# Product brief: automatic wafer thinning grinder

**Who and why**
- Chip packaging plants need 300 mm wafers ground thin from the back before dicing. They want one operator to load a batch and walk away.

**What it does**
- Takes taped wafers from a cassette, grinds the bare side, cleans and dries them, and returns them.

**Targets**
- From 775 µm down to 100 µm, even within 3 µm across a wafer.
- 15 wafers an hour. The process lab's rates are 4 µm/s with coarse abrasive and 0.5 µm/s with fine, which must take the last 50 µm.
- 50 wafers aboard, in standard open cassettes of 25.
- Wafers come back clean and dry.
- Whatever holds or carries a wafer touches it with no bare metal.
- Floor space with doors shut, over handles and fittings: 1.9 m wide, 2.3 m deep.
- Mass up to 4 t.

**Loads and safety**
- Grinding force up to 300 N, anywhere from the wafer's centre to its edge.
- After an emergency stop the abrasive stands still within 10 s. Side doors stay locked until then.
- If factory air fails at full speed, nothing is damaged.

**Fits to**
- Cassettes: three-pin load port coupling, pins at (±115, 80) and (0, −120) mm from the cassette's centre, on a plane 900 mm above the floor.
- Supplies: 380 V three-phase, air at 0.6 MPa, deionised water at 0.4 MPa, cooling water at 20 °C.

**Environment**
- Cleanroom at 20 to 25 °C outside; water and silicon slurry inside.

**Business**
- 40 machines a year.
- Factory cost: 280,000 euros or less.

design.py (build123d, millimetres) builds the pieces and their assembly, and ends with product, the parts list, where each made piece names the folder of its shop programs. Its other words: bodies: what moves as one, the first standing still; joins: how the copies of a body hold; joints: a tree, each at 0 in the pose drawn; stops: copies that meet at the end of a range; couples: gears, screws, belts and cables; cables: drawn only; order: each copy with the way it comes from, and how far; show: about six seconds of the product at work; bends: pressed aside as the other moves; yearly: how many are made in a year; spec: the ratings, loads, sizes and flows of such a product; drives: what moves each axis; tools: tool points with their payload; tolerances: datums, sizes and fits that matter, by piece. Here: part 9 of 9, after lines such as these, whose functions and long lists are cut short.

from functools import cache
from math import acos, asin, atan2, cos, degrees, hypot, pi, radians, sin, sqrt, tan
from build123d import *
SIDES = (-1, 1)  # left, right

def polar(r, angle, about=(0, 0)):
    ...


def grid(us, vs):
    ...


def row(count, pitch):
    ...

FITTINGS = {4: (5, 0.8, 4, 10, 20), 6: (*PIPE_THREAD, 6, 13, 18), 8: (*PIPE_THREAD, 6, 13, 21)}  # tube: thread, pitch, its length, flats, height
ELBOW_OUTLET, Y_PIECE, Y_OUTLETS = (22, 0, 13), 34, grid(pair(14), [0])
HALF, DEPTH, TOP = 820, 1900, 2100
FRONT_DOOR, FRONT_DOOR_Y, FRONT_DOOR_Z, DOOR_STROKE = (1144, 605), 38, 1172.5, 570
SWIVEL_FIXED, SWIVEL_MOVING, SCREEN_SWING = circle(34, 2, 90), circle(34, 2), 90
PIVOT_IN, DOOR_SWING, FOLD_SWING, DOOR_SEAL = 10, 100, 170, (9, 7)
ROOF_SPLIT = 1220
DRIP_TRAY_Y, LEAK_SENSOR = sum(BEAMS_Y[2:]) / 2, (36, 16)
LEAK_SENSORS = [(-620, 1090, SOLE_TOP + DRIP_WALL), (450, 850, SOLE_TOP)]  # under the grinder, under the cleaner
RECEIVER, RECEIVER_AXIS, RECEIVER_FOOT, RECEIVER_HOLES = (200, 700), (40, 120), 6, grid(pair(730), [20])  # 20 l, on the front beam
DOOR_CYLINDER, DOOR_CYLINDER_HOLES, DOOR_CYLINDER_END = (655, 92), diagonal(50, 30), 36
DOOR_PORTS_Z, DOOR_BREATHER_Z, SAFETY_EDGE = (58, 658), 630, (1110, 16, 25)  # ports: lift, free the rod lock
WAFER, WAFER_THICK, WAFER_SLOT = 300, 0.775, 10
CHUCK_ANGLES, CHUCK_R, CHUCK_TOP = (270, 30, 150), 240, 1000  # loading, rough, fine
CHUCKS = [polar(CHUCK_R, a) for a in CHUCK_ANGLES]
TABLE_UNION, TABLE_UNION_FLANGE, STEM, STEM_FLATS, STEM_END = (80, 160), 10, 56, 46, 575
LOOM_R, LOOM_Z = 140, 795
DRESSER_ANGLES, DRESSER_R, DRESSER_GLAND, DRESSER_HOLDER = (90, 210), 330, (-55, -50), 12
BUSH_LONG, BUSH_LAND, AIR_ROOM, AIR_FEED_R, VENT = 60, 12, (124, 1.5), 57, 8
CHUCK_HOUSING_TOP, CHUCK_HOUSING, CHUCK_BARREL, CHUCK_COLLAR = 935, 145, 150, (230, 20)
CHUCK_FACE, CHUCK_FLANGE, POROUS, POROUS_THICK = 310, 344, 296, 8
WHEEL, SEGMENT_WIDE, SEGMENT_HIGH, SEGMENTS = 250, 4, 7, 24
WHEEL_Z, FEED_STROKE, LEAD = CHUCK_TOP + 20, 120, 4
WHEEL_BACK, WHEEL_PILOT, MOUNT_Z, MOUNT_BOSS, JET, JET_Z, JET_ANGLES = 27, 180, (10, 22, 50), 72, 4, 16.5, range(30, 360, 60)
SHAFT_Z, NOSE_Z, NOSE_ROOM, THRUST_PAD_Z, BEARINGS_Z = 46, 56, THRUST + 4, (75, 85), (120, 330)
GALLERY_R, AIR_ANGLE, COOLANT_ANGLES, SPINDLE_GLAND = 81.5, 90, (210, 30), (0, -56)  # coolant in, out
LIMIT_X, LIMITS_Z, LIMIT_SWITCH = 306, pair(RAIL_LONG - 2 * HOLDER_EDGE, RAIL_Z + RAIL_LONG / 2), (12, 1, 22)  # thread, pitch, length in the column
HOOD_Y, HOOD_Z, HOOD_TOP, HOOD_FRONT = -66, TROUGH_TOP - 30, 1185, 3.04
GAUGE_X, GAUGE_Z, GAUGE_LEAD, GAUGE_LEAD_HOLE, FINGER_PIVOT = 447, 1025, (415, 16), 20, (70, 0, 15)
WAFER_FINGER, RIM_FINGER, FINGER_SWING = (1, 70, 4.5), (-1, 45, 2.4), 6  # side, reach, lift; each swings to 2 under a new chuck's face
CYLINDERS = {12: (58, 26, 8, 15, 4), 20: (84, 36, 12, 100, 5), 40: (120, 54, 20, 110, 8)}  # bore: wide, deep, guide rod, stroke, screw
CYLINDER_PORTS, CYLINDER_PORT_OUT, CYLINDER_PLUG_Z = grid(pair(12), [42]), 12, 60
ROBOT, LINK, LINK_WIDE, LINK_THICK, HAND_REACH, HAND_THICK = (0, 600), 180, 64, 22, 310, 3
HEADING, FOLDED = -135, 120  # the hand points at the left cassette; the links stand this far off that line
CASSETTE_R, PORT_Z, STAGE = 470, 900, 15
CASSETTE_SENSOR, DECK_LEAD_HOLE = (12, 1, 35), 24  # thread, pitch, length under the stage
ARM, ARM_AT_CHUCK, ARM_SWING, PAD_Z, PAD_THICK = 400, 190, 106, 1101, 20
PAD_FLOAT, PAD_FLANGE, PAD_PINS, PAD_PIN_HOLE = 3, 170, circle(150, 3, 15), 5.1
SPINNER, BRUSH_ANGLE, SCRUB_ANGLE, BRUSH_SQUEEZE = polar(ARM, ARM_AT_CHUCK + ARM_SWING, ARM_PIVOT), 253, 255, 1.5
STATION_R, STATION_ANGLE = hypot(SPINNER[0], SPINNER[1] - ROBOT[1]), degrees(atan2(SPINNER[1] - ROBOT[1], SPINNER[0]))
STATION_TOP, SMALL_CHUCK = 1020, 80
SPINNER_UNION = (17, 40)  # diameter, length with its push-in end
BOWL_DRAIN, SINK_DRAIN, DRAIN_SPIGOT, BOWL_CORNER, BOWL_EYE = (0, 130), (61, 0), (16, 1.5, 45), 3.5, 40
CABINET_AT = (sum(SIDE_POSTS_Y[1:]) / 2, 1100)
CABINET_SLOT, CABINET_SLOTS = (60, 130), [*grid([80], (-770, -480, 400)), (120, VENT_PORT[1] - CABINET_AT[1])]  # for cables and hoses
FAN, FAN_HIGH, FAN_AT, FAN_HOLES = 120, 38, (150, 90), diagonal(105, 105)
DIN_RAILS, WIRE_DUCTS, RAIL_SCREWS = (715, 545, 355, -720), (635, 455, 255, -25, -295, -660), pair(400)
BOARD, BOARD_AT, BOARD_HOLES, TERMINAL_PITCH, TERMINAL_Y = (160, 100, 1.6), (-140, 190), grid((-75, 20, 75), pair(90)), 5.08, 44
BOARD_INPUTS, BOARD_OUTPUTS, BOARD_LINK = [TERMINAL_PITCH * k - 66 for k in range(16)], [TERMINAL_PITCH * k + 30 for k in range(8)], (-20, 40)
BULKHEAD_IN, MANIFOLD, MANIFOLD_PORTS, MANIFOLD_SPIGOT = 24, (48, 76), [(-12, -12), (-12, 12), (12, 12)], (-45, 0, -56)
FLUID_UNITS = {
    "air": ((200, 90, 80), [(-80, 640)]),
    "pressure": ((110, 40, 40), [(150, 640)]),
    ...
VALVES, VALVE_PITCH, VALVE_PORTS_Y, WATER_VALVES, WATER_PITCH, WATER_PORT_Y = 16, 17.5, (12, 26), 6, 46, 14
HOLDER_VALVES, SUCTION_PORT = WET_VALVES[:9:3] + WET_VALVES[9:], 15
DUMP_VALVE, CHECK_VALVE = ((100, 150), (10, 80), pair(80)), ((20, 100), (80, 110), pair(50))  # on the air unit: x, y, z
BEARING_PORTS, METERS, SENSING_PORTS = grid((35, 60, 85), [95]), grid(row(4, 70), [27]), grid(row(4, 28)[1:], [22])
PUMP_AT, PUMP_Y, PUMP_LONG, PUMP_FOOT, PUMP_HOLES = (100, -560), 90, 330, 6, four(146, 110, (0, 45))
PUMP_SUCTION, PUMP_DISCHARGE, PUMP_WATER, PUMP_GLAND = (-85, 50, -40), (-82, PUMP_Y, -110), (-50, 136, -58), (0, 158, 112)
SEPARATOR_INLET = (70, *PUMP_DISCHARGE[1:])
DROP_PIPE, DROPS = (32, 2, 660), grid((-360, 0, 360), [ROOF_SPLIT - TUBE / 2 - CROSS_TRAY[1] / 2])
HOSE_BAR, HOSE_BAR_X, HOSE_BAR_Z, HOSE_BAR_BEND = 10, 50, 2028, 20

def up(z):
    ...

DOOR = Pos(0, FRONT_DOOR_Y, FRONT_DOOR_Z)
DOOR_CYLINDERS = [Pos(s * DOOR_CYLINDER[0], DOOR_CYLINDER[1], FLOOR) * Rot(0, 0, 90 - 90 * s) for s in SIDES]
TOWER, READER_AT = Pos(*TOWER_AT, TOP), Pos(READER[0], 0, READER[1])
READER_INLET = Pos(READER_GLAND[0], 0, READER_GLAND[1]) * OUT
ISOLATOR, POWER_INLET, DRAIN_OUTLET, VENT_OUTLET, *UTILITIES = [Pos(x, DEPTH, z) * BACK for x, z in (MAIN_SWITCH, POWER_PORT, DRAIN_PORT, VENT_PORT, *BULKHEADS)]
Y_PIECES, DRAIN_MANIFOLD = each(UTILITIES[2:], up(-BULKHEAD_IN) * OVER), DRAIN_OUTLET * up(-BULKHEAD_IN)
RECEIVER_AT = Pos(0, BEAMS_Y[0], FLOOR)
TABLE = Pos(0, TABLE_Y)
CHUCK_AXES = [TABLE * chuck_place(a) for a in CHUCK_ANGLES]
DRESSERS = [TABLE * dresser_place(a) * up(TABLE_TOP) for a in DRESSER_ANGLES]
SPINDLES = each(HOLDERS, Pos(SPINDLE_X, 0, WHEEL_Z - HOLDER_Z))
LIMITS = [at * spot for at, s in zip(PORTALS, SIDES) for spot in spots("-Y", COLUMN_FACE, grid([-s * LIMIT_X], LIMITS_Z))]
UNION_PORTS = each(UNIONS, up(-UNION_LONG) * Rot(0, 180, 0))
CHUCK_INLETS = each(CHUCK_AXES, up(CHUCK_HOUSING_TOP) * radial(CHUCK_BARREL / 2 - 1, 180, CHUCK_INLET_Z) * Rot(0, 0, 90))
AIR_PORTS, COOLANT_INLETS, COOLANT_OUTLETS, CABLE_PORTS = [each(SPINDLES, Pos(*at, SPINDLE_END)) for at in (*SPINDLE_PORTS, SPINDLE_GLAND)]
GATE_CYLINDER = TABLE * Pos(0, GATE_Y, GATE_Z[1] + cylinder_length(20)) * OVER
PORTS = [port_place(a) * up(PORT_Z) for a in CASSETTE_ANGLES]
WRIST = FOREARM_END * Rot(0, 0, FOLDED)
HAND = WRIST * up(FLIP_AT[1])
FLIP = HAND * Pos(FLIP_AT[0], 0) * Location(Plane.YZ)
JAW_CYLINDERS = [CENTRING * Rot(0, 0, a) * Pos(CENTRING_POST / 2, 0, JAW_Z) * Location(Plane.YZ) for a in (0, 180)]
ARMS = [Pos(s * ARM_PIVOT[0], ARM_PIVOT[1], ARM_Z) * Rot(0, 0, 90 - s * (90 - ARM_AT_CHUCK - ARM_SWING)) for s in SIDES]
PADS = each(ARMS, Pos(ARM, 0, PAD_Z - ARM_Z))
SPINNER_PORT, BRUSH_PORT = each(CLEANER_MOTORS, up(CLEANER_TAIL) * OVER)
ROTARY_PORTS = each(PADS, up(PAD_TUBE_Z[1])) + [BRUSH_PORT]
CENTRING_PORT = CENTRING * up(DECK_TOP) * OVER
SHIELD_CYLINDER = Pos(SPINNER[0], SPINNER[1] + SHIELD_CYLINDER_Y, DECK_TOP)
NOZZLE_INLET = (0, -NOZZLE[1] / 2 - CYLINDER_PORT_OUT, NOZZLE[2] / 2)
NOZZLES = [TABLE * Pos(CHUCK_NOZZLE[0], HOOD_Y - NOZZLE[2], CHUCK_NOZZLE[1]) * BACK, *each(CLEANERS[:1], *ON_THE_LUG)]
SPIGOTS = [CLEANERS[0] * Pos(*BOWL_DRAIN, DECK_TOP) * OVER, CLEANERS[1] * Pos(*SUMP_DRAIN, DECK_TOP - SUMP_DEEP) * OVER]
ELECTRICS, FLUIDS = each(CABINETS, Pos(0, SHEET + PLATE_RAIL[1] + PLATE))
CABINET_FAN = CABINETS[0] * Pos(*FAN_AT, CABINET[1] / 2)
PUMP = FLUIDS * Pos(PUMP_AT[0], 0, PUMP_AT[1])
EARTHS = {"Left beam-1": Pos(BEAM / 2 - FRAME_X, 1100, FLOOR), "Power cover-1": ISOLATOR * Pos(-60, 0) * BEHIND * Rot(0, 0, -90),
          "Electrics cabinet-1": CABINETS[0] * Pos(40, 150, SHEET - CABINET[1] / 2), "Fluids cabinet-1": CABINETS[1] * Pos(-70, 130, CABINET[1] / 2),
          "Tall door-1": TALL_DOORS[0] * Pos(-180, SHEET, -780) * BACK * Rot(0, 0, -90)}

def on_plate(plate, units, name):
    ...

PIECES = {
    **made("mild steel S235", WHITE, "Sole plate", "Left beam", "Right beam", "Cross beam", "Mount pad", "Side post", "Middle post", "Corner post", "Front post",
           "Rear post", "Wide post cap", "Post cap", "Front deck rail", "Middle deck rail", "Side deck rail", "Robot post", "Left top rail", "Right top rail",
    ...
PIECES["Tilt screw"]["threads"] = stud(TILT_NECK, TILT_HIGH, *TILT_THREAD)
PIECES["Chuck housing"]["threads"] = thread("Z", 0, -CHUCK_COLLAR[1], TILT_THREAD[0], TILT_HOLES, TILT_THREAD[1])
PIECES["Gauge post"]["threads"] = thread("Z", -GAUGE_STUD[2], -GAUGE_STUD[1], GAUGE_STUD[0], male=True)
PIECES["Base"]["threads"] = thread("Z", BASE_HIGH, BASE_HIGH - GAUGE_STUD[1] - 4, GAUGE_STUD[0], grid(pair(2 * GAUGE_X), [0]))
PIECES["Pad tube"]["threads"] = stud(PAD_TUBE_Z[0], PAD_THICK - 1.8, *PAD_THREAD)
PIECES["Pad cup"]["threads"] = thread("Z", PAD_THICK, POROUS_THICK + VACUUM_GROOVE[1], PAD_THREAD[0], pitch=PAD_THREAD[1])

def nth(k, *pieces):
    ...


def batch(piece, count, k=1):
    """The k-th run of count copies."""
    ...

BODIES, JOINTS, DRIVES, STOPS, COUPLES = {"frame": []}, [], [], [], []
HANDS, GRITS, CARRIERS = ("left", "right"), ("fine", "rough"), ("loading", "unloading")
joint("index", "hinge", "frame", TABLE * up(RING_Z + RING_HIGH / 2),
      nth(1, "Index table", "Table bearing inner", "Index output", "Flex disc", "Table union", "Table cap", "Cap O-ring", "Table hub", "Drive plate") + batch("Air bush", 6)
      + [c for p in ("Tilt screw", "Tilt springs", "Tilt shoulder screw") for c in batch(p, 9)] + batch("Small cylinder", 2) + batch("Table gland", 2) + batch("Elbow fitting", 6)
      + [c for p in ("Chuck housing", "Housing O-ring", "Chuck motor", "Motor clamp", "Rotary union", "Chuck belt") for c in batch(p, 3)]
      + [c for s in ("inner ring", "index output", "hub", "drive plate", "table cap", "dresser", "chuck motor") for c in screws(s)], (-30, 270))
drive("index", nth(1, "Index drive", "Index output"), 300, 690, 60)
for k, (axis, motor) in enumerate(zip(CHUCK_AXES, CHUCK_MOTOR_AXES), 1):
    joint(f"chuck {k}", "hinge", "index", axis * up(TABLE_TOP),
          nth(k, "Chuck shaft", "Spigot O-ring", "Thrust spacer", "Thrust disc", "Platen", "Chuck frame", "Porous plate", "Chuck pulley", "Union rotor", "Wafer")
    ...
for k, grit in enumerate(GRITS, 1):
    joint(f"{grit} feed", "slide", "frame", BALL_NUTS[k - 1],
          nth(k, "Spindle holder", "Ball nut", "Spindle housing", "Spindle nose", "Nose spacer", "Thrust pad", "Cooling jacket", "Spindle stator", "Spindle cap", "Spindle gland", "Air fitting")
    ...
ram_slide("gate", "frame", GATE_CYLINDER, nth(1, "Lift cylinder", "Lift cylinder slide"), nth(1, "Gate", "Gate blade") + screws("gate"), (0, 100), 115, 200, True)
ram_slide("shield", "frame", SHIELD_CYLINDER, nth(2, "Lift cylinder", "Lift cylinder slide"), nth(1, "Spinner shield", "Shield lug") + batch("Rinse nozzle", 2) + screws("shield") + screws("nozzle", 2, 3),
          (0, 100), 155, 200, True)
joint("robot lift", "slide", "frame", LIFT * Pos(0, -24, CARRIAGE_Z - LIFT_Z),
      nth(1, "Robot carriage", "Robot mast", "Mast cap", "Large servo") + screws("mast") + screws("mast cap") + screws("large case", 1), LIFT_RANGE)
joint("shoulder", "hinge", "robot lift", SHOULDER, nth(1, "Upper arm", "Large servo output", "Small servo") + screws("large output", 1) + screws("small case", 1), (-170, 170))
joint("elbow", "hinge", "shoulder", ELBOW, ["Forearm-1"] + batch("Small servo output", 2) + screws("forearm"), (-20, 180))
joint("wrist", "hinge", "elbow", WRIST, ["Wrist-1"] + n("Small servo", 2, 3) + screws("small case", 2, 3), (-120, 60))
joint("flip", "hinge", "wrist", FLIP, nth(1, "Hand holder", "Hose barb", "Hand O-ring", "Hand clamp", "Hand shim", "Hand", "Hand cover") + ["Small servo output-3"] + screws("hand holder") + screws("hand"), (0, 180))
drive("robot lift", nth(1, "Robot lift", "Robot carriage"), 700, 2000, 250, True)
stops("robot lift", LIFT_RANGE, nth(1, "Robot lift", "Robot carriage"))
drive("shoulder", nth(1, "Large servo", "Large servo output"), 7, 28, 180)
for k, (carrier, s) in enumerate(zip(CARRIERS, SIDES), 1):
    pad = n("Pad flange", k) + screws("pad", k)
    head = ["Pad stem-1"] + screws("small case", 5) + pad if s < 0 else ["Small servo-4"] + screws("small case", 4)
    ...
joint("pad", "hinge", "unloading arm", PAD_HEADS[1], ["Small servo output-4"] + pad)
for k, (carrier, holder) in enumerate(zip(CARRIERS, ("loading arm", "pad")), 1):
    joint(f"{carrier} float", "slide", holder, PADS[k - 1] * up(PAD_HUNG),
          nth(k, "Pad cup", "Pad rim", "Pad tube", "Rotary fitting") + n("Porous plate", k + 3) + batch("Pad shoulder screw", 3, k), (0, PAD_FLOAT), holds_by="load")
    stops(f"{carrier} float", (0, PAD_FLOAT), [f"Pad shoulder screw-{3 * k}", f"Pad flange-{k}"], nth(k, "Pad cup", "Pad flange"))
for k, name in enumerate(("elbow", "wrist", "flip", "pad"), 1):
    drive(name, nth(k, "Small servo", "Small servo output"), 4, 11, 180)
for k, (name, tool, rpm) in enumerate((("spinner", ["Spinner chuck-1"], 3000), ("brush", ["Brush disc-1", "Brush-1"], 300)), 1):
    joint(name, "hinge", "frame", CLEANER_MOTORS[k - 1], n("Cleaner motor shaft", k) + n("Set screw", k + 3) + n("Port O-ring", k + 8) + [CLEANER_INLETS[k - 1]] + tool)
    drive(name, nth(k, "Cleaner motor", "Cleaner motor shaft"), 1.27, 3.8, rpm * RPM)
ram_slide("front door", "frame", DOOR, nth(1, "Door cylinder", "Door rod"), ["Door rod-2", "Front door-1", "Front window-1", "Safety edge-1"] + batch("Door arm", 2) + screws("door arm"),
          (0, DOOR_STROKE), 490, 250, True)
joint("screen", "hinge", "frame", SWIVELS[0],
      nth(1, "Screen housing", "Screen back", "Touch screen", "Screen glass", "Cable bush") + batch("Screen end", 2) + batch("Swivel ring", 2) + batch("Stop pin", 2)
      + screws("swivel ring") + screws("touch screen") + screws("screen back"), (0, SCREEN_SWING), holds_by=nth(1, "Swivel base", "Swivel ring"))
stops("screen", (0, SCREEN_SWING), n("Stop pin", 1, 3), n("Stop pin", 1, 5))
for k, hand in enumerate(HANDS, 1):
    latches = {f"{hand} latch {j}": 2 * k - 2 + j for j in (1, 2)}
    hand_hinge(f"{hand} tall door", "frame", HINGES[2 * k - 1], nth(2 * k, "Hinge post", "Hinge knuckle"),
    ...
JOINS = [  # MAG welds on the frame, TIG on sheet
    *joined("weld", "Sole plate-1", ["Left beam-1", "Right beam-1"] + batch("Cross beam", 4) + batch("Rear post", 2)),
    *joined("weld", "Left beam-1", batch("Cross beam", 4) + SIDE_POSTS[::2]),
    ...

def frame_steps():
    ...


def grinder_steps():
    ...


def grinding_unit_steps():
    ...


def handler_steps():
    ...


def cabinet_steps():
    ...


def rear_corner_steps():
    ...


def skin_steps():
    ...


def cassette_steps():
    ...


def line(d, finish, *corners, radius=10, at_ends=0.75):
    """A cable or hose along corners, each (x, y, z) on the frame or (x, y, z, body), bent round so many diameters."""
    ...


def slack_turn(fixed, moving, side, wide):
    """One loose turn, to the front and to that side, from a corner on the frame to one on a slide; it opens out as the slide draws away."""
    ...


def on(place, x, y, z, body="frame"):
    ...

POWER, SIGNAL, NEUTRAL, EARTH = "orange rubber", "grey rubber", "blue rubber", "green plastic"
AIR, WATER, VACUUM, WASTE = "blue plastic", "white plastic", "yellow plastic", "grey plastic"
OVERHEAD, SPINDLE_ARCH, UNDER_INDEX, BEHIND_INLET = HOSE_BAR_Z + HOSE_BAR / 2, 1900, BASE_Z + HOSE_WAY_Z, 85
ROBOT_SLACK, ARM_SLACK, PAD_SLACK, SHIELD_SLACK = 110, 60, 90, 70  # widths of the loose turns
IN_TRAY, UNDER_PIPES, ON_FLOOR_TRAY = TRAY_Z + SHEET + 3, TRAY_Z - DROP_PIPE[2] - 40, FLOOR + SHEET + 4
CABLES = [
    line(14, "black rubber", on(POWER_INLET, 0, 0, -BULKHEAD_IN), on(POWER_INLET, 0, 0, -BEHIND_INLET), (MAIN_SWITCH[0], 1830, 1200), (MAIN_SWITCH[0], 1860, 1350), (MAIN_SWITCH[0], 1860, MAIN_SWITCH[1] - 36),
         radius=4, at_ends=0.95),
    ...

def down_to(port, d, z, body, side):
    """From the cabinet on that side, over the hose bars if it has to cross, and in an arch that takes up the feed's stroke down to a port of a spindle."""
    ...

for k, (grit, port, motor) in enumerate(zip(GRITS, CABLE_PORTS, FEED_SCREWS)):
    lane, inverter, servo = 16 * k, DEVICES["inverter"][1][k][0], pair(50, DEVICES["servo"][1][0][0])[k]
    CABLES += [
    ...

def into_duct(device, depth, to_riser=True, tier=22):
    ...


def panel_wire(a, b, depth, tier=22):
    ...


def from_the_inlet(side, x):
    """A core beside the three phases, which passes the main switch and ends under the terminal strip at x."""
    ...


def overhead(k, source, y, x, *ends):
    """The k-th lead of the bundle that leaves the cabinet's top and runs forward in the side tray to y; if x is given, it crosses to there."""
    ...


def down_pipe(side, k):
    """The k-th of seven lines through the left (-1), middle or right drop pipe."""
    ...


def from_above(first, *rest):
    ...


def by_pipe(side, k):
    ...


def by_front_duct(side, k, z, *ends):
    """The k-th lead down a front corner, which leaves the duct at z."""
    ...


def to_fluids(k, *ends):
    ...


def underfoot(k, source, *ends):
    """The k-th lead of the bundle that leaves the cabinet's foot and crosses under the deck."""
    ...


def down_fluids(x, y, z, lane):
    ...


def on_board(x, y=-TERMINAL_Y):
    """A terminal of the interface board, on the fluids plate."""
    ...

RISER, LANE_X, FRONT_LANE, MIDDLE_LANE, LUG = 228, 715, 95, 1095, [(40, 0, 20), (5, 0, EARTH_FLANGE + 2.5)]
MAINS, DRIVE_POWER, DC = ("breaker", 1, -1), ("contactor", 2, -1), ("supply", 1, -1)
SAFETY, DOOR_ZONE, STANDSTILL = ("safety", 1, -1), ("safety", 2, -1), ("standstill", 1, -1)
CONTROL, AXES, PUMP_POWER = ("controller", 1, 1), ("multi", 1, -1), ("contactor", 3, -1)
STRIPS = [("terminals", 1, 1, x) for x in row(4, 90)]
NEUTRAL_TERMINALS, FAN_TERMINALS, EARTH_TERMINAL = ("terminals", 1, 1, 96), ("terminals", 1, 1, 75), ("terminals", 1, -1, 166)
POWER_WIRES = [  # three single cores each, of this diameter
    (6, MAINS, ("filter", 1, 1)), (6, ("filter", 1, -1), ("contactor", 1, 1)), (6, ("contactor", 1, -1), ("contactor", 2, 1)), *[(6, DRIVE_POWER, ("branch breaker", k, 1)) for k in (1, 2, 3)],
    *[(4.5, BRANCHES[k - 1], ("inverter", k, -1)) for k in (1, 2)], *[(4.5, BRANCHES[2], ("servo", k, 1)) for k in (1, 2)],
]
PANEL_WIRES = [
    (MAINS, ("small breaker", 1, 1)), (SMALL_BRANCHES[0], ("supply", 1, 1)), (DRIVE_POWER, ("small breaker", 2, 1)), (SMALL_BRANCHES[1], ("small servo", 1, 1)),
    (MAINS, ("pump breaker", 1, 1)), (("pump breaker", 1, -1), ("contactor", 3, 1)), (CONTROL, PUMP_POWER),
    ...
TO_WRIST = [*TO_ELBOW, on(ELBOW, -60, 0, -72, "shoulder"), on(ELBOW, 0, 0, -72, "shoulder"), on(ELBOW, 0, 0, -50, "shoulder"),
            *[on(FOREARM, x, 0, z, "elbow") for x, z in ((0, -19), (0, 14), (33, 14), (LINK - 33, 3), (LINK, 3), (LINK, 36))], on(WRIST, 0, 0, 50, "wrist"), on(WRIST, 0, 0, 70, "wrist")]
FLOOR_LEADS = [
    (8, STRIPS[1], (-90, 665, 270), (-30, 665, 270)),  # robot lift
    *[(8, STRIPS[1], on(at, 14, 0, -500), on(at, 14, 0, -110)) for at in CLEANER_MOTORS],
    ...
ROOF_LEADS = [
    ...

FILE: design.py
    (AXES, *by_pipe(1, 2), *slack_turn(down_pipe(1, 2)[1], on(ARMS[1], 0, 0, 130, "unloading lift"), -1, PAD_SLACK),
     *[on(ARMS[1], *p, "unloading arm") for p in ((0, 0, 6), (0, 0, -7), (14, 3, -7), (130, 28, -7), (160, 28, 36), (ARM - 29, 0, 36))]),  # pad
    *[(("amplifier", 1, 1), *by_pipe(s, 3), (s * 320, 1200, 1210), *[on(TABLE, s * GAUGE_LEAD[0], GAUGE_LEAD[1], z) for z in (1210, HOOD_TOP, GAUGE_Z + 42)]) for s in SIDES],
    (CONTROL, *to_fluids(0, *down_fluids(105, 20, 380, 85))),  # valve terminal
    (CONTROL, *to_fluids(1, *down_fluids(*on_board(*BOARD_LINK), -195))), (DC, *to_fluids(2, *down_fluids(*on_board(BOARD_OUTPUTS[-1], TERMINAL_Y), -215))),
    (STRIPS[3], *to_fluids(4, *[on(EARTHS["Fluids cabinet-1"], *p) for p in LUG])),
    (PUMP_POWER, *to_fluids(3, *down_fluids(PUMP_AT[0], PUMP_GLAND[1], PUMP_AT[1] + PUMP_LONG / 2, 215)), on(PUMP, *PUMP_GLAND)),
    *[(CONTROL, MIDDLE_LANE, bar - 50, (bar, DROPS[0][1] + 20, OVERHEAD), (bar, ROOF_SPLIT + 80, HOSE_BAR_Z), (bar, y, HOSE_BAR_Z), (x, y, HOSE_BAR_Z), (x, y, z), on(at, 0, 0, -LIMIT_SWITCH[2]))
      for k, at in enumerate(LIMITS) for x, y, z, _ in [on(at, 0, 0, 6 * (k % 2) - 126)] for bar in [SIDES[k // 2] * (HOSE_BAR_X + 8 + 5 * (k % 2))]],  # feed sensors
    (CONTROL, *by_front_duct(1, 5, 1050, on(READER_INLET, 0, 0, -50), on(READER_INLET, 0, 0, 0))),
    (SAFETY, *to_fluids(5, *down_fluids(33, 45, 716, 33)[:3], on(FLUIDS, 33, 45, 716))),  # dump valve
    (DOOR_ZONE, *to_fluids(6, *down_fluids(18, 20, 380, 78))),
    (CONTROL, *to_fluids(7, *down_fluids(-162, 14, -285, -205))),  # vacuum valves
    (DOOR_ZONE, *by_front_duct(-1, 5, 1050, (-700, 130, 1050), (-650, 135, 1190),
                               *[on(DOOR, *p, "front door") for p in ((-600, 85, -240), (-600, 85, -290), (-540, 50, -315), (-540, 18, -315))])),  # safety edge, coiled from the duct on
]
BUS = [("servo", 1, -1), ("servo", 2, -1), ("small servo", 1, -1), ("multi", 1, 1), ("inverter", 2, 1), ("inverter", 1, 1)]
CABLES += [
    *[line(d, "black rubber", *panel_wire(a, b, tier + 3 * (k % 2), tier), radius=3) for k, (d, a, b) in enumerate(POWER_WIRES) for tier in (28, 35, 42)],
    *[line(5, "black rubber", *panel_wire(a, b, 22 + 6 * (k % 6)), radius=3) for k, (a, b) in enumerate(PANEL_WIRES)],
    *[line(6, finish, *from_the_inlet(s, x), radius=4) for s, finish, (*_, x) in zip(SIDES, (NEUTRAL, EARTH), (NEUTRAL_TERMINALS, EARTH_TERMINAL))],
    *[line(3, NEUTRAL, *panel_wire(NEUTRAL_TERMINALS, (load, 1, 1), 30, 30), radius=3) for load in ("supply", "small servo")],
    *[line(4, SIGNAL, *panel_wire(a, b, 56, 50), radius=3) for a, b in [(CONTROL, BUS[0]), (SAFETY, BUS[0]), *zip(BUS, BUS[1:])]],
    *[line(d, POWER, *underfoot(k, *lead)) for k, (d, *lead) in enumerate(FLOOR_LEADS)],
    *[line(5, SIGNAL, *overhead(k, *lead), radius=4) for k, lead in enumerate(ROOF_LEADS)],
    line(5, "#2a3050 rubber", on(READER_INLET, 0, 0, 0), on(READER_INLET, 0, 0, 30), on(READER_AT, 0, -55, -108), on(READER_AT, 0, -92, -108), on(READER_AT, 0, -93, -90), radius=4),
    *[line(4, SIGNAL, *underfoot(len(FLOOR_LEADS), STRIPS[3], (x, y))[:corners], (x, y, ON_FLOOR_TRAY), (x, y, z + LEAK_SENSOR[1])) for (x, y, z), corners in zip(LEAK_SENSORS, (4, 7))],
    line(4, SIGNAL, *into_duct(DC, 30), on(ELECTRICS, RISER, 45, 790), on(ELECTRICS, 18, 45, 790), on(ELECTRICS, 18, 45, 860), on(ELECTRICS, 18, 45, 890), on(CABINET_FAN, -FAN / 2, 0, 20), radius=4),
    *[line(10, POWER, *[on(TABLE, *polar(r, a + 60), z, "index") for r, z in ((TABLE_UNION[0] / 2, LOOM_Z), (LOOM_R, LOOM_Z), (LOOM_R, 680), (CHUCK_R - 46, 680))], radius=3) for a in CHUCK_ANGLES],
]


def valve(k, port=0, edge=1):
    """A port of the terminal's k-th valve, on its upper (1) or lower (-1) edge."""
    return row(VALVES, VALVE_PITCH)[k], VALVE_PORTS_Y[port], FLUID_UNITS["valves"][1][0][1] + 50 * edge


def water_valve(k):
    return row(WATER_VALVES, WATER_PITCH)[k], WATER_PORT_Y, FLUID_UNITS["water"][1][0][1] - 30


def vacuum_valve(k, edge=-1):
    """The outlet for the k-th holder of a wafer: three chucks, two pads, centring pad, spinner and hand."""
    (_, high, _), [(_, z)] = FLUID_UNITS["vacuum"]
    return HOLDER_VALVES[k], WATER_PORT_Y, z + edge * high / 2


def bearing_air(k, edge):
    [(x, z)] = FLUID_UNITS["air"][1]
    return x + BEARING_PORTS[k][0], BEARING_PORTS[k][1], z + CHECK_VALVE[2][edge > 0]


def meter(k, edge):
    (_, high, _), [(_, z)] = FLUID_UNITS["flow"]
    return (*METERS[k], z + edge * high / 2)


def stub(port, length):
    x, y, z = port
    return [on(FLUIDS, x, y, z), on(FLUIDS, x, y, z + length)]


def by_the_roof(k, start, *ends):
    """The k-th hose of the bundle that leaves the top of the fluids cabinet."""
    u, v, z = 15 - 10 * (k % 4), 10 * (k // 4) - 15, start[-1][2] - CABINET_AT[1]
    rise = [on(FLUIDS, u, 135 + v, z + 110), on(FLUIDS, u, 135 + v, 730)] * (z < 600)
    return [*start, *rise, on(FLUIDS, u, 45 + v, 820), on(FLUIDS, u, 45 + v, ends[0][2] - CABINET_AT[1]), *ends]


def across_the_middle(k, start, side, place, *ends):
    """Along the right side tray and the middle cross tray, and down a drop pipe."""
    x, y, z = 620 + 5 * k, 1228 - 5 * k, IN_TRAY + 2
    return by_the_roof(k, start, (x, 1450, z + 10), (x, y, z), (DROPS[side + 1][0] + 110, y, z), *down_pipe(side, place), *ends)


def by_the_floor(k, port, *ends, fall=110):
    """The k-th line of the bundle that leaves the foot of the fluids cabinet and crosses under the deck."""
    lane, layer, y = 44 + 5 * (k % 9), 7 * (k // 9), 525 - 5 * k
    x, z = on(FLUIDS, 0, lane, 0)[0], ON_FLOOR_TRAY + layer
    return [*stub(port, -min(40, fall)), on(FLUIDS, 210 - layer, lane, port[2] - fall), on(FLUIDS, 210 - layer, lane, layer - 790), (x, 1170, 310 + layer), (x, 1050, z), (x, y, z),
            (ends[0][0], y, z), (*ends[0][:2], z), *ends]


def to_the_table(k, port, fall):
    """The k-th hose of the bundle that runs through the base and up to the stem of the table union."""
    u, v = grid(row(3, 7), row(3, 7))[k]
    return [*stub(port, -min(40, fall)), *[on(FLUIDS, 240 + u, 65 + v, z) for z in (port[2] - fall, u - 500)], (680 + v, 1140 - u, 600 + u), (640 + v, 1140 - u, 420 - v), (300, 1150 - u, 420 - v),
            *[on(TABLE, x - v, -u, z) for x, z in ((200, UNDER_INDEX - v), (12, UNDER_INDEX - v), (12, STEM_END))]]


def on_fluids(*points):
    return [on(FLUIDS, *p) for p in points]


def separator(edge, beyond=0):
    """Its upper (1) or lower (-1) port."""
    (w, h, d), [(x, z)] = FLUID_UNITS["separator"]
    return x, d - w / 2 + 5, z + edge * (h / 2 + beyond)


def into_manifold(k):
    return [on(DRAIN_MANIFOLD, *MANIFOLD_PORTS[k], z - MANIFOLD[1]) for z in (-70, 5)]


def in_the_table(window, k, *ends):
    """The k-th hose from the table union through a window of the hub."""
    at, y, z = TABLE * Rot(0, 0, window), *polar(12, 90 * k, (0, LOOM_Z))
    return [on(*corner, "index") for corner in ((at, sqrt((TABLE_UNION[0] / 2) ** 2 - y ** 2), y, z), (at, 122, y, z), *ends)]


def into_port(cylinder, size, port, *lengths):
    x, z = CYLINDER_PORTS[port]
    return [(cylinder, x, -CYLINDERS[size][1] / 2 - CYLINDER_PORT_OUT - length, z) for length in (*lengths, 0)]


PORT_PAIR = (0, 1)

for k, grit in enumerate(GRITS):
    supply, back = [[on(at, *Y_OUTLETS[k], z) for z in (Y_PIECE - 10, Y_PIECE + 30)] for at in Y_PIECES]
    lane, riser = supply[0][0] - FLUIDS.position.X, meter(k + 2, 1)[0]
    back += [(*back[1][:2], 1480), on(FLUIDS, -200, lane, 380), on(FLUIDS, -150, 40 + lane, 400)]
    hoses = ((6, AIR, stub(bearing_air(k, 1), 40), AIR_PORTS), (8, WATER, stub(meter(k, 1), 30), COOLANT_INLETS),
             (8, WATER, back, COOLANT_OUTLETS), (8, WATER, stub(meter(k + 2, 1), 30), UNION_PORTS[3:]))
    CABLES += [
        *[line(d, finish, *by_the_roof(j + 4 - 4 * k, start, *down_to(ports[k], d, FITTINGS[d][4], f"{grit} feed", 1)))
          for j, (d, finish, start, ports) in enumerate(hoses)],
        line(8, WATER, supply[0], *on_fluids((-215, lane, -460), (-215, 85, -360), (meter(k, -1)[0], 85, -280)), *reversed(stub(meter(k, -1), -45))),
        line(8, WATER, *stub(water_valve(k + 3), -40), on(FLUIDS, riser, 90, -80), on(FLUIDS, riser, 90, -280), *reversed(stub(meter(k + 2, -1), -55))),
    ]
for k, (s, carrier) in enumerate(zip(SIDES, CARRIERS)):
    arm, gauge = f"{carrier} arm", (s * GAUGE_LEAD[0], GAUGE_LEAD[1] + 5)
    CABLES += [
        line(4, AIR, *across_the_middle(8 + k, stub(valve(0, k), 30), 0, k, *from_above(*[on(*p) for p in into_port(GATE_CYLINDER, 20, k, 45)]))),
        line(4, AIR, *across_the_middle(10 + k, stub(valve(1 + k), 30), s, 4, (s * 312, 1200, 1216), *[on(TABLE, *gauge, z) for z in (1216, GAUGE_Z + 42)]), radius=5),
        line(4, VACUUM, *across_the_middle(12 + k, stub(vacuum_valve(3 + k, 1), 25) + on_fluids((vacuum_valve(3 + k)[0], 125, -250)), s, 5,
                                           *[(DROPS[s + 1][0] - s * PAD_SLACK, DROPS[s + 1][1] - y, UNDER_PIPES - z, body) for y, z, body in ((0, 10, "frame"), (PAD_SLACK, 40, f"{carrier} lift"))],
                                           on(ARMS[k], 110, 0, LINK_THICK + 4, arm), on(ARMS[k], ARM - 110, 0, LINK_THICK + 4, arm),
                                           on(PADS[k], -90, 0, 186, arm), on(PADS[k], 0, 0, 186, arm), on(ROTARY_PORTS[k], 0, 0, FITTINGS[4][4], arm))),
        line(4, AIR, *by_the_floor(k, valve(5, k, -1), *[on(*p) for p in into_port(SHIELD_CYLINDER, 20, k, 80)]), radius=6),
        *[line(4, AIR, *by_the_floor(2 + 2 * k + j, valve(6 + k, j, -1), on(*into_port(JAW_CYLINDERS[k], 12, j)[0]))) for j in PORT_PAIR],
        *[line(4, AIR, *to_the_table(4 + 2 * k + j, valve(3 + k, j, -1), 110)) for j in PORT_PAIR],
        *[line(4, AIR, *in_the_table(DRESSER_ANGLES[k], 0.8 + 0.4 * j, *[(DRESSERS[k], DRESSER_GLAND[0], DRESSER_GLAND[1] + 2 - 4 * j, z) for z in (-92, 42)],
                                     *into_port(DRESSERS[k], 12, j, 25 + 6 * j)), radius=5) for j in PORT_PAIR],
    ]
CABLES += [
    line(6, VACUUM, *by_the_floor(6, vacuum_valve(5), on(CENTRING_PORT, 0, 0, FITTINGS[6][4]), fall=28)),
    line(4, VACUUM, *by_the_floor(7, vacuum_valve(6), on(SPINNER_PORT, 0, 0, SPINNER_UNION[1]), fall=28)),
    line(3, VACUUM, *by_the_floor(8, vacuum_valve(7), *TO_WRIST, on(WRIST, 38, 0, 70, "wrist"), on(HAND, 38, 0, 0, "wrist"), on(FLIP, 0, 0, -10, "flip"), fall=28)),
    *[line(6, VACUUM, *to_the_table(k, vacuum_valve(k), 28)) for k in range(len(CHUCKS))],
    line(6, AIR, *to_the_table(3, bearing_air(2, -1), 110)),
    line(10, AIR, *by_the_floor(26, bearing_air(1, -1), *[on(RECEIVER_AT, RECEIVER[1] / 2 + CYLINDER_PORT_OUT + x, *RECEIVER_AXIS) for x in (90, 0)])),
    line(4, WATER, *by_the_floor(9, water_valve(5), on(BRUSH_PORT, 0, 0, FITTINGS[4][4]))),
]
for angle, inlet, union in zip(CHUCK_ANGLES, CHUCK_INLETS, UNION_PORTS):
    spoke = TABLE * Rot(0, 0, angle)
    CABLES += [
        line(6, AIR, *in_the_table(angle - 60, 0, (inlet, 80, 0, ELBOW_OUTLET[2]), (inlet, *ELBOW_OUTLET))),
        line(6, VACUUM, *in_the_table(angle + 60, 2, (spoke, LOOM_R, 60, 795), (spoke, LOOM_R, 0, 795), (spoke, LOOM_R, 0, on(union, *ELBOW_OUTLET)[2]), (union, *ELBOW_OUTLET))),
    ]
SENSING = [(x + u, y, z) for x, z in FLUID_UNITS["pressure"][1] for u, y in SENSING_PORTS]
SWITCHED = [[(lane, 14, z - 55), (x, 14, z - 55), (x, 14, z - 20)] for lane, (x, _, z) in zip((160, 165, 170), SENSING)]
SWITCHED += [[(160 + 5 * k, 55, -50 - 5 * k), (x + 40, 55, -50 - 5 * k), (x + 40, 55, z + 25), (x + 40, 14, z), (x + 20, 14, z)] for k in range(4) for x, _, z in [meter(k, 0)]]
SWITCHED += [[(-205, 14, z), (x - 32, 14, z)] for x, z in FLUID_UNITS["separator"][1]]
UNDER_DECK = [[on(SHIELD_CYLINDER, 0, y, 25) for y in (-103, -CYLINDERS[20][1] / 2)], *[[on(at, 0, -CYLINDERS[12][1] / 2, 35)] for at in JAW_CYLINDERS],
         *[[on(at, 0, s * y, 400) for y in (32, 15)] for s, at in zip(SIDES, DOOR_CYLINDERS)], *[[on(at, 0, 0, -STAGE - CASSETTE_SENSOR[2])] for at in PORTS]]
SENSED = [(AIR, (*bearing_air(2, 1)[:2], 732), bearing_air(2, 1)), (VACUUM, (225, 60, 732), (225, 60, -315), (195, 15, -315), (170, 15, -315)),
          (WATER, (232, 100, 732), (232, 100, 68), (190, 15, 68), (150, 15, 68))]
INPUTS = [on_board(x) for x in BOARD_INPUTS]
CABLES += [
    *[line(4, SIGNAL, *stub(port, -20), *on_fluids((*way[0][:2], port[2] - 20), *way), radius=4) for port, way in zip(INPUTS, SWITCHED)],
    *[line(4, SIGNAL, *by_the_floor(18 + k, INPUTS[len(SWITCHED) + k], *ends, fall=28), radius=4) for k, ends in enumerate(UNDER_DECK)],
    line(4, SIGNAL, *across_the_middle(15, stub(INPUTS[-1], -20) + on_fluids((INPUTS[-1][0], 90, 130)), 0, 2,
                                       *from_above(*[on(GATE_CYLINDER, 0, y, 25) for y in (-55, -CYLINDERS[20][1] / 2)])), radius=4),
    *[line(3, SIGNAL, *stub(on_board(BOARD_OUTPUTS[k]), -34), *on_fluids((x, 35, 112), (x, 35, z + 52)), radius=4) for k in range(6) for x, _, z in [water_valve(k)]],
    *[line(4, AIR, *by_the_floor(10 + 2 * k + j, valve(8 + j, 0, -1), *[on(at, DOOR_CYLINDER_END / 2 + CYLINDER_PORT_OUT + x, 0, z) for x in (24 + 6 * j, 0)]), radius=5)
      for k, at in enumerate(DOOR_CYLINDERS) for j, z in enumerate(DOOR_PORTS_Z)],
    line(4, WATER, *across_the_middle(14, stub(water_valve(1), -30) + on_fluids((water_valve(1)[0], 110, 0)), 0, 6, on(NOZZLES[0], 0, -80, NOZZLE_INLET[2]), on(NOZZLES[0], *NOZZLE_INLET))),
    *[line(4, finish, *by_the_floor(16 + k, port, rise, *slack_turn(rise, on(at, 0, -100, NOZZLE_INLET[2], "shield"), 1, SHIELD_SLACK), on(at, *NOZZLE_INLET, "shield")))
      for k, (s, at, finish, port) in enumerate(zip(SIDES, NOZZLES[1:], (WATER, AIR), (water_valve(2), valve(10, 0, -1)))) for rise in [on(SHIELD_CYLINDER, 5 * s, -116, 100)]],
    line(10, AIR, *on_fluids((45, 45, 588), (45, 45, 500), (135, 45, 470), (135, 20, 420), (135, 20, 380))),  # dump valve to valve terminal
    line(4, AIR, *stub(valve(11, 0, -1), -40), *on_fluids((200, 30, 200), (200, 30, -330), (170, 15, -330))),  # release air
    line(6, WATER, *on_fluids((150, 15, 48), (195, 15, 48), (195, 15, -300), (170, 15, -300))),  # flushing water
    line(16, VACUUM, *stub((SUCTION_PORT, *vacuum_valve(0)[1:]), -55), on(PUMP, *PUMP_SUCTION[:2], 40), on(PUMP, *PUMP_SUCTION)),
    line(20, WASTE, on(PUMP, *PUMP_DISCHARGE), *[on(at, *SEPARATOR_INLET) for at in on_plate(FLUIDS, FLUID_UNITS, "separator")]),
    line(25, WASTE, *on_fluids(separator(1), (*separator(1)[:2], CABINET_SLOTS[3][1])), *[on(VENT_OUTLET, 0, 0, z) for z in (-130, -BULKHEAD_IN)]),
    *[line(4, finish, *stub((x, y, z + 20 + CYLINDER_PORT_OUT), 60), *on_fluids(*way)) for (x, y, z), (finish, *way) in zip(SENSING, SENSED)],
    line(6, WATER, *stub(water_valve(0), -30), *on_fluids((-100, 110, -60), (-100, 110, -300)), on(PUMP, *PUMP_WATER[:2], 230), on(PUMP, *PUMP_WATER)),  # the pump's liquid ring
    *[line(16, WASTE, on(at, 0, 0, DRAIN_SPIGOT[2]), on(at, 0, 0, 330), (x, 1000, z + 40), (x, 1200, z + 27), (x, 1300, z + 26), *into_manifold(k))
      for k, at in enumerate(SPIGOTS) for x, _, z, _ in into_manifold(k)[:1]],
    line(16, WASTE, *on_fluids(separator(-1), separator(-1, 54)), into_manifold(2)[1], radius=3, at_ends=0.95),
]
DOOR_LOOP = [*[on(ELECTRICS, 138, 115, z) for z in (-780, -650)], on(EARTHS["Tall door-1"], 120, 0, 20, "left tall door")]  # slack for the door's whole swing
TO_EARTH = {"Left beam-1": [(-665, 1330, 325), (-665, 1170, 325)], "Electrics cabinet-1": [], "Tall door-1": DOOR_LOOP,
            "Power cover-1": [on(ELECTRICS, 232, 82, -780), on(ELECTRICS, 232, 82, 400), (-697, 1815, 1500), (-740, 1822, 1470)]}
CABLES += [line(5, EARTH, on(ELECTRICS, 110 + 14 * k, 20, DIN_RAILS[-1] - 28), on(ELECTRICS, 110 + 14 * k, 50, -780), *way,
                *[on(EARTHS[copy], *p, "left tall door" if "door" in copy else "frame") for p in LUG], radius=5) for k, (copy, way) in enumerate(TO_EARTH.items())]


def flow(of, bar, clear_bore, inlet, outlet):
    return {"of": of, "bar": bar, "bore": clear_bore, "in": list(on(*inlet)[:3]), "out": list(on(*outlet)[:3])}


FLOWS = [
    flow("water", 4, 3.5, (UNION_PORTS[4], 0, 0, 5), (SPINDLES[1], *polar(MOUNT_BOSS / 2 - 3, JET_ANGLES[0]), JET_Z)),
    flow("water", 3, 4, (COOLANT_INLETS[1], 0, 0, 5), (COOLANT_OUTLETS[1], 0, 0, 5)),
    flow("air", 6, 3, (AIR_PORTS[1], 0, 0, 5), (SPINDLES[1], *polar(AIR_FEED_R, AIR_ANGLE), THRUST_PAD_Z[0] - 2)),
    flow("air", 6, 4, (CHUCK_INLETS[0], 0, 0, 5), (CHUCK_AXES[0], -AIR_FEED_R, 0, CHUCK_HOUSING_TOP - 6)),
    flow("vacuum", -0.8, 4, (CHUCK_AXES[0], 0, 0, CHUCK_TOP - POROUS_THICK - 3), (UNION_PORTS[0], 0, 0, 5)),
    flow("water", 0, 25, (DRAIN_MANIFOLD, -40, *MANIFOLD_SPIGOT[1:]), (DRAIN_OUTLET, 0, 0, 15)),
]


def robot_pose(heading, reach):
    """Joint values that put the wafer's centre at that heading and distance from the robot's axis."""
    opened = degrees(acos((reach - HAND_REACH) / (2 * LINK))) - FOLDED
    return {"shoulder": heading - HEADING + opened, "elbow": -2 * opened, "wrist": opened}


def grinding(beat):
    return {"rough wheel": 432 * beat, "fine wheel": 432 * beat, "chuck 1": 72 * beat, "chuck 2": 72 * beat}


def gauging(down):
    """The fingers lifted, or down on a wafer and on the chuck's rim."""
    fingers = (("gauge", WAFER_FINGER, WAFER_THICK), ("rim gauge", RIM_FINGER, 0))
    return {f"{grit} {name}": down * degrees(asin((lift - level) / reach)) for grit in GRITS for name, (_, reach, lift), level in fingers}


DRAWN_IN = HAND_REACH + 2 * LINK * cos(radians(FOLDED))
FLIP_REACH = 240  # out here a wafer on edge clears the robot's shoulder
ON_WAFER, GRINDING_FORCE = CHUCK_TOP + WAFER_THICK - WHEEL_Z, 300
TO_CENTRING = -180 - STATION_ANGLE
ON_STATION, ON_CHUCK, ON_BRUSH = STATION_TOP + WAFER_THICK - PAD_Z, CHUCK_TOP + WAFER_THICK - PAD_Z, CHUCK_TOP - BRUSH_SQUEEZE - PAD_Z

product = {
    "name": "Wafer thinning grinder",
    "yearly": 40,
    "pieces": PIECES,
    "bodies": BODIES,
    "joins": JOINS,
    "joints": JOINTS,
    "stops": STOPS,
    "couples": COUPLES,
    "drives": DRIVES,
    "bends": [nth(k, seal, door) for k in (1, 2) for seal, door in (("Tall door seal", "Tall door"), ("Side door seal", "Rear door"))] + [["Brush-1", "Porous plate-5"]],
    "tools": [*[{"on": f"Chuck frame-{k}", "at": list((axis * up(CHUCK_TOP)).position), "payload_kg": 30} for k, axis in enumerate(CHUCK_AXES, 1)],  # wafer and grinding force
              *[{"on": f"Wheel mount-{k}", "at": list(axis.position), "payload_kg": 5} for k, axis in enumerate(SPINDLES, 1)],
              *[{"on": f"Pad cup-{k}", "at": list(axis.position), "payload_kg": 0.3} for k, axis in enumerate(PADS, 1)],
              {"on": "Hand-1", "at": list((HAND * Pos(HAND_REACH, 0, HAND_THICK / 2)).position), "payload_kg": 0.3}],
    "tolerances": {"together": [["Base", "Portal column"], ["Portal column", "Feed bridge"]]},  # aligned and bolted, then reamed through both and dowelled
    "cables": CABLES,
    "order": frame_steps() + grinder_steps() + handler_steps() + grinding_unit_steps() + cassette_steps() + rear_corner_steps() + cabinet_steps() + skin_steps(),
    "show": [
        {"move": {"front door": DOOR_STROKE, "screen": SCREEN_SWING / 3, "left side door": DOOR_SWING, "right side door": DOOR_SWING}, "seconds": 0.6},
        {"move": {**robot_pose(HEADING, CASSETTE_R), "left fold": FOLD_SWING, "right fold": FOLD_SWING}, "seconds": 0.4},
        {"move": robot_pose(HEADING, DRAWN_IN), "seconds": 0.3},
        {"move": robot_pose(TO_CENTRING, FLIP_REACH), "seconds": 0.3},
        {"move": {"flip": 180}, "seconds": 0.3},
        {"move": robot_pose(TO_CENTRING, STATION_R), "seconds": 0.4},
        {"move": {"robot lift": -11, "jaw 1": -15, "jaw 2": -15}, "seconds": 0.2},
        {"move": robot_pose(TO_CENTRING, DRAWN_IN), "seconds": 0.3},
        {"move": {"loading lift": ON_STATION, "jaw 1": 0, "jaw 2": 0}, "seconds": 0.2},
        {"move": {"loading lift": 0}, "seconds": 0.2},
        {"move": {"loading arm": ARM_SWING}, "seconds": 0.4},
        {"move": {"loading lift": ON_CHUCK}, "seconds": 0.2},
        {"move": {"loading lift": ON_CHUCK - PAD_FLOAT / 2, "loading float": PAD_FLOAT / 2}, "seconds": 0.1},
        {"move": {"loading lift": 0, "loading float": 0}, "seconds": 0.2},
        {"move": {"loading arm": 0, "index": 120}, "seconds": 0.8},
        {"move": {"gate": 100, "rough feed": ON_WAFER, "fine feed": ON_WAFER, **gauging(True), "unloading arm": ARM_SWING}, "seconds": 0.5},
        {"move": {**grinding(1), "unloading lift": ON_CHUCK, "shield": 100}, "seconds": 0.4, "steady": True},
        {"move": {**grinding(2), "unloading lift": 0, "spinner": 720}, "seconds": 0.4, "steady": True},
        {"move": {**grinding(3), "unloading arm": ARM_AT_CHUCK + ARM_SWING - SCRUB_ANGLE, "spinner": 1440}, "seconds": 0.4, "steady": True},
        {"move": {**grinding(4), "shield": 0, "brush": 360}, "seconds": 0.4, "steady": True},
        {"move": {**grinding(5), "unloading lift": ON_BRUSH, "brush": 720, "pad": 180}, "seconds": 0.4, "steady": True},
        {"move": {"gate": 0, "rough feed": 60, "fine feed": 60, **gauging(False), "unloading lift": 0}, "seconds": 0.5},
    ],
    "spec": {
        "size": [None, None, TOP + 280],
        "grams": 3600000,
        "wafer": WAFER, "rpm": 6000, "volts": 380, "watts": 20000, "bar": 7, "range_c": [20, 25], "meets": ["deionised water"],
        "wetted": nth(1, "Trough floor", "Trough inner wall", "Trough outer wall", "Hood wall", "Hood front", "Hood lid", "Hood baffle", "Gate", "Gate blade", "Spinner bowl", "Brush sink")
                  + batch("Chuck frame", 3) + batch("Porous plate", 5),
        "flows": FLOWS,
        "loads": [{"on": "Wheel ring-2", "newtons": GRINDING_FORCE, "way": [0, 0, 1], "at": list((CHUCK_AXES[1] * up(WHEEL_Z + SEGMENT_HIGH)).position)},
                  {"on": "Chuck frame-2", "newtons": GRINDING_FORCE, "way": [0, 0, -1], "at": list((CHUCK_AXES[1] * Pos(WAFER / 2, 0, CHUCK_TOP)).position)}],
        "mates": [*[[f"Cassette stage-{k}", "load port", list(port.position), [0, 0, 1]] for k, port in enumerate(PORTS, 1)],
                  *[[f"Chuck frame-{k}", "wafer chuck 300", list((axis * up(CHUCK_TOP)).position), [0, 0, 1]] for k, axis in enumerate(CHUCK_AXES, 1)]],
    },
}
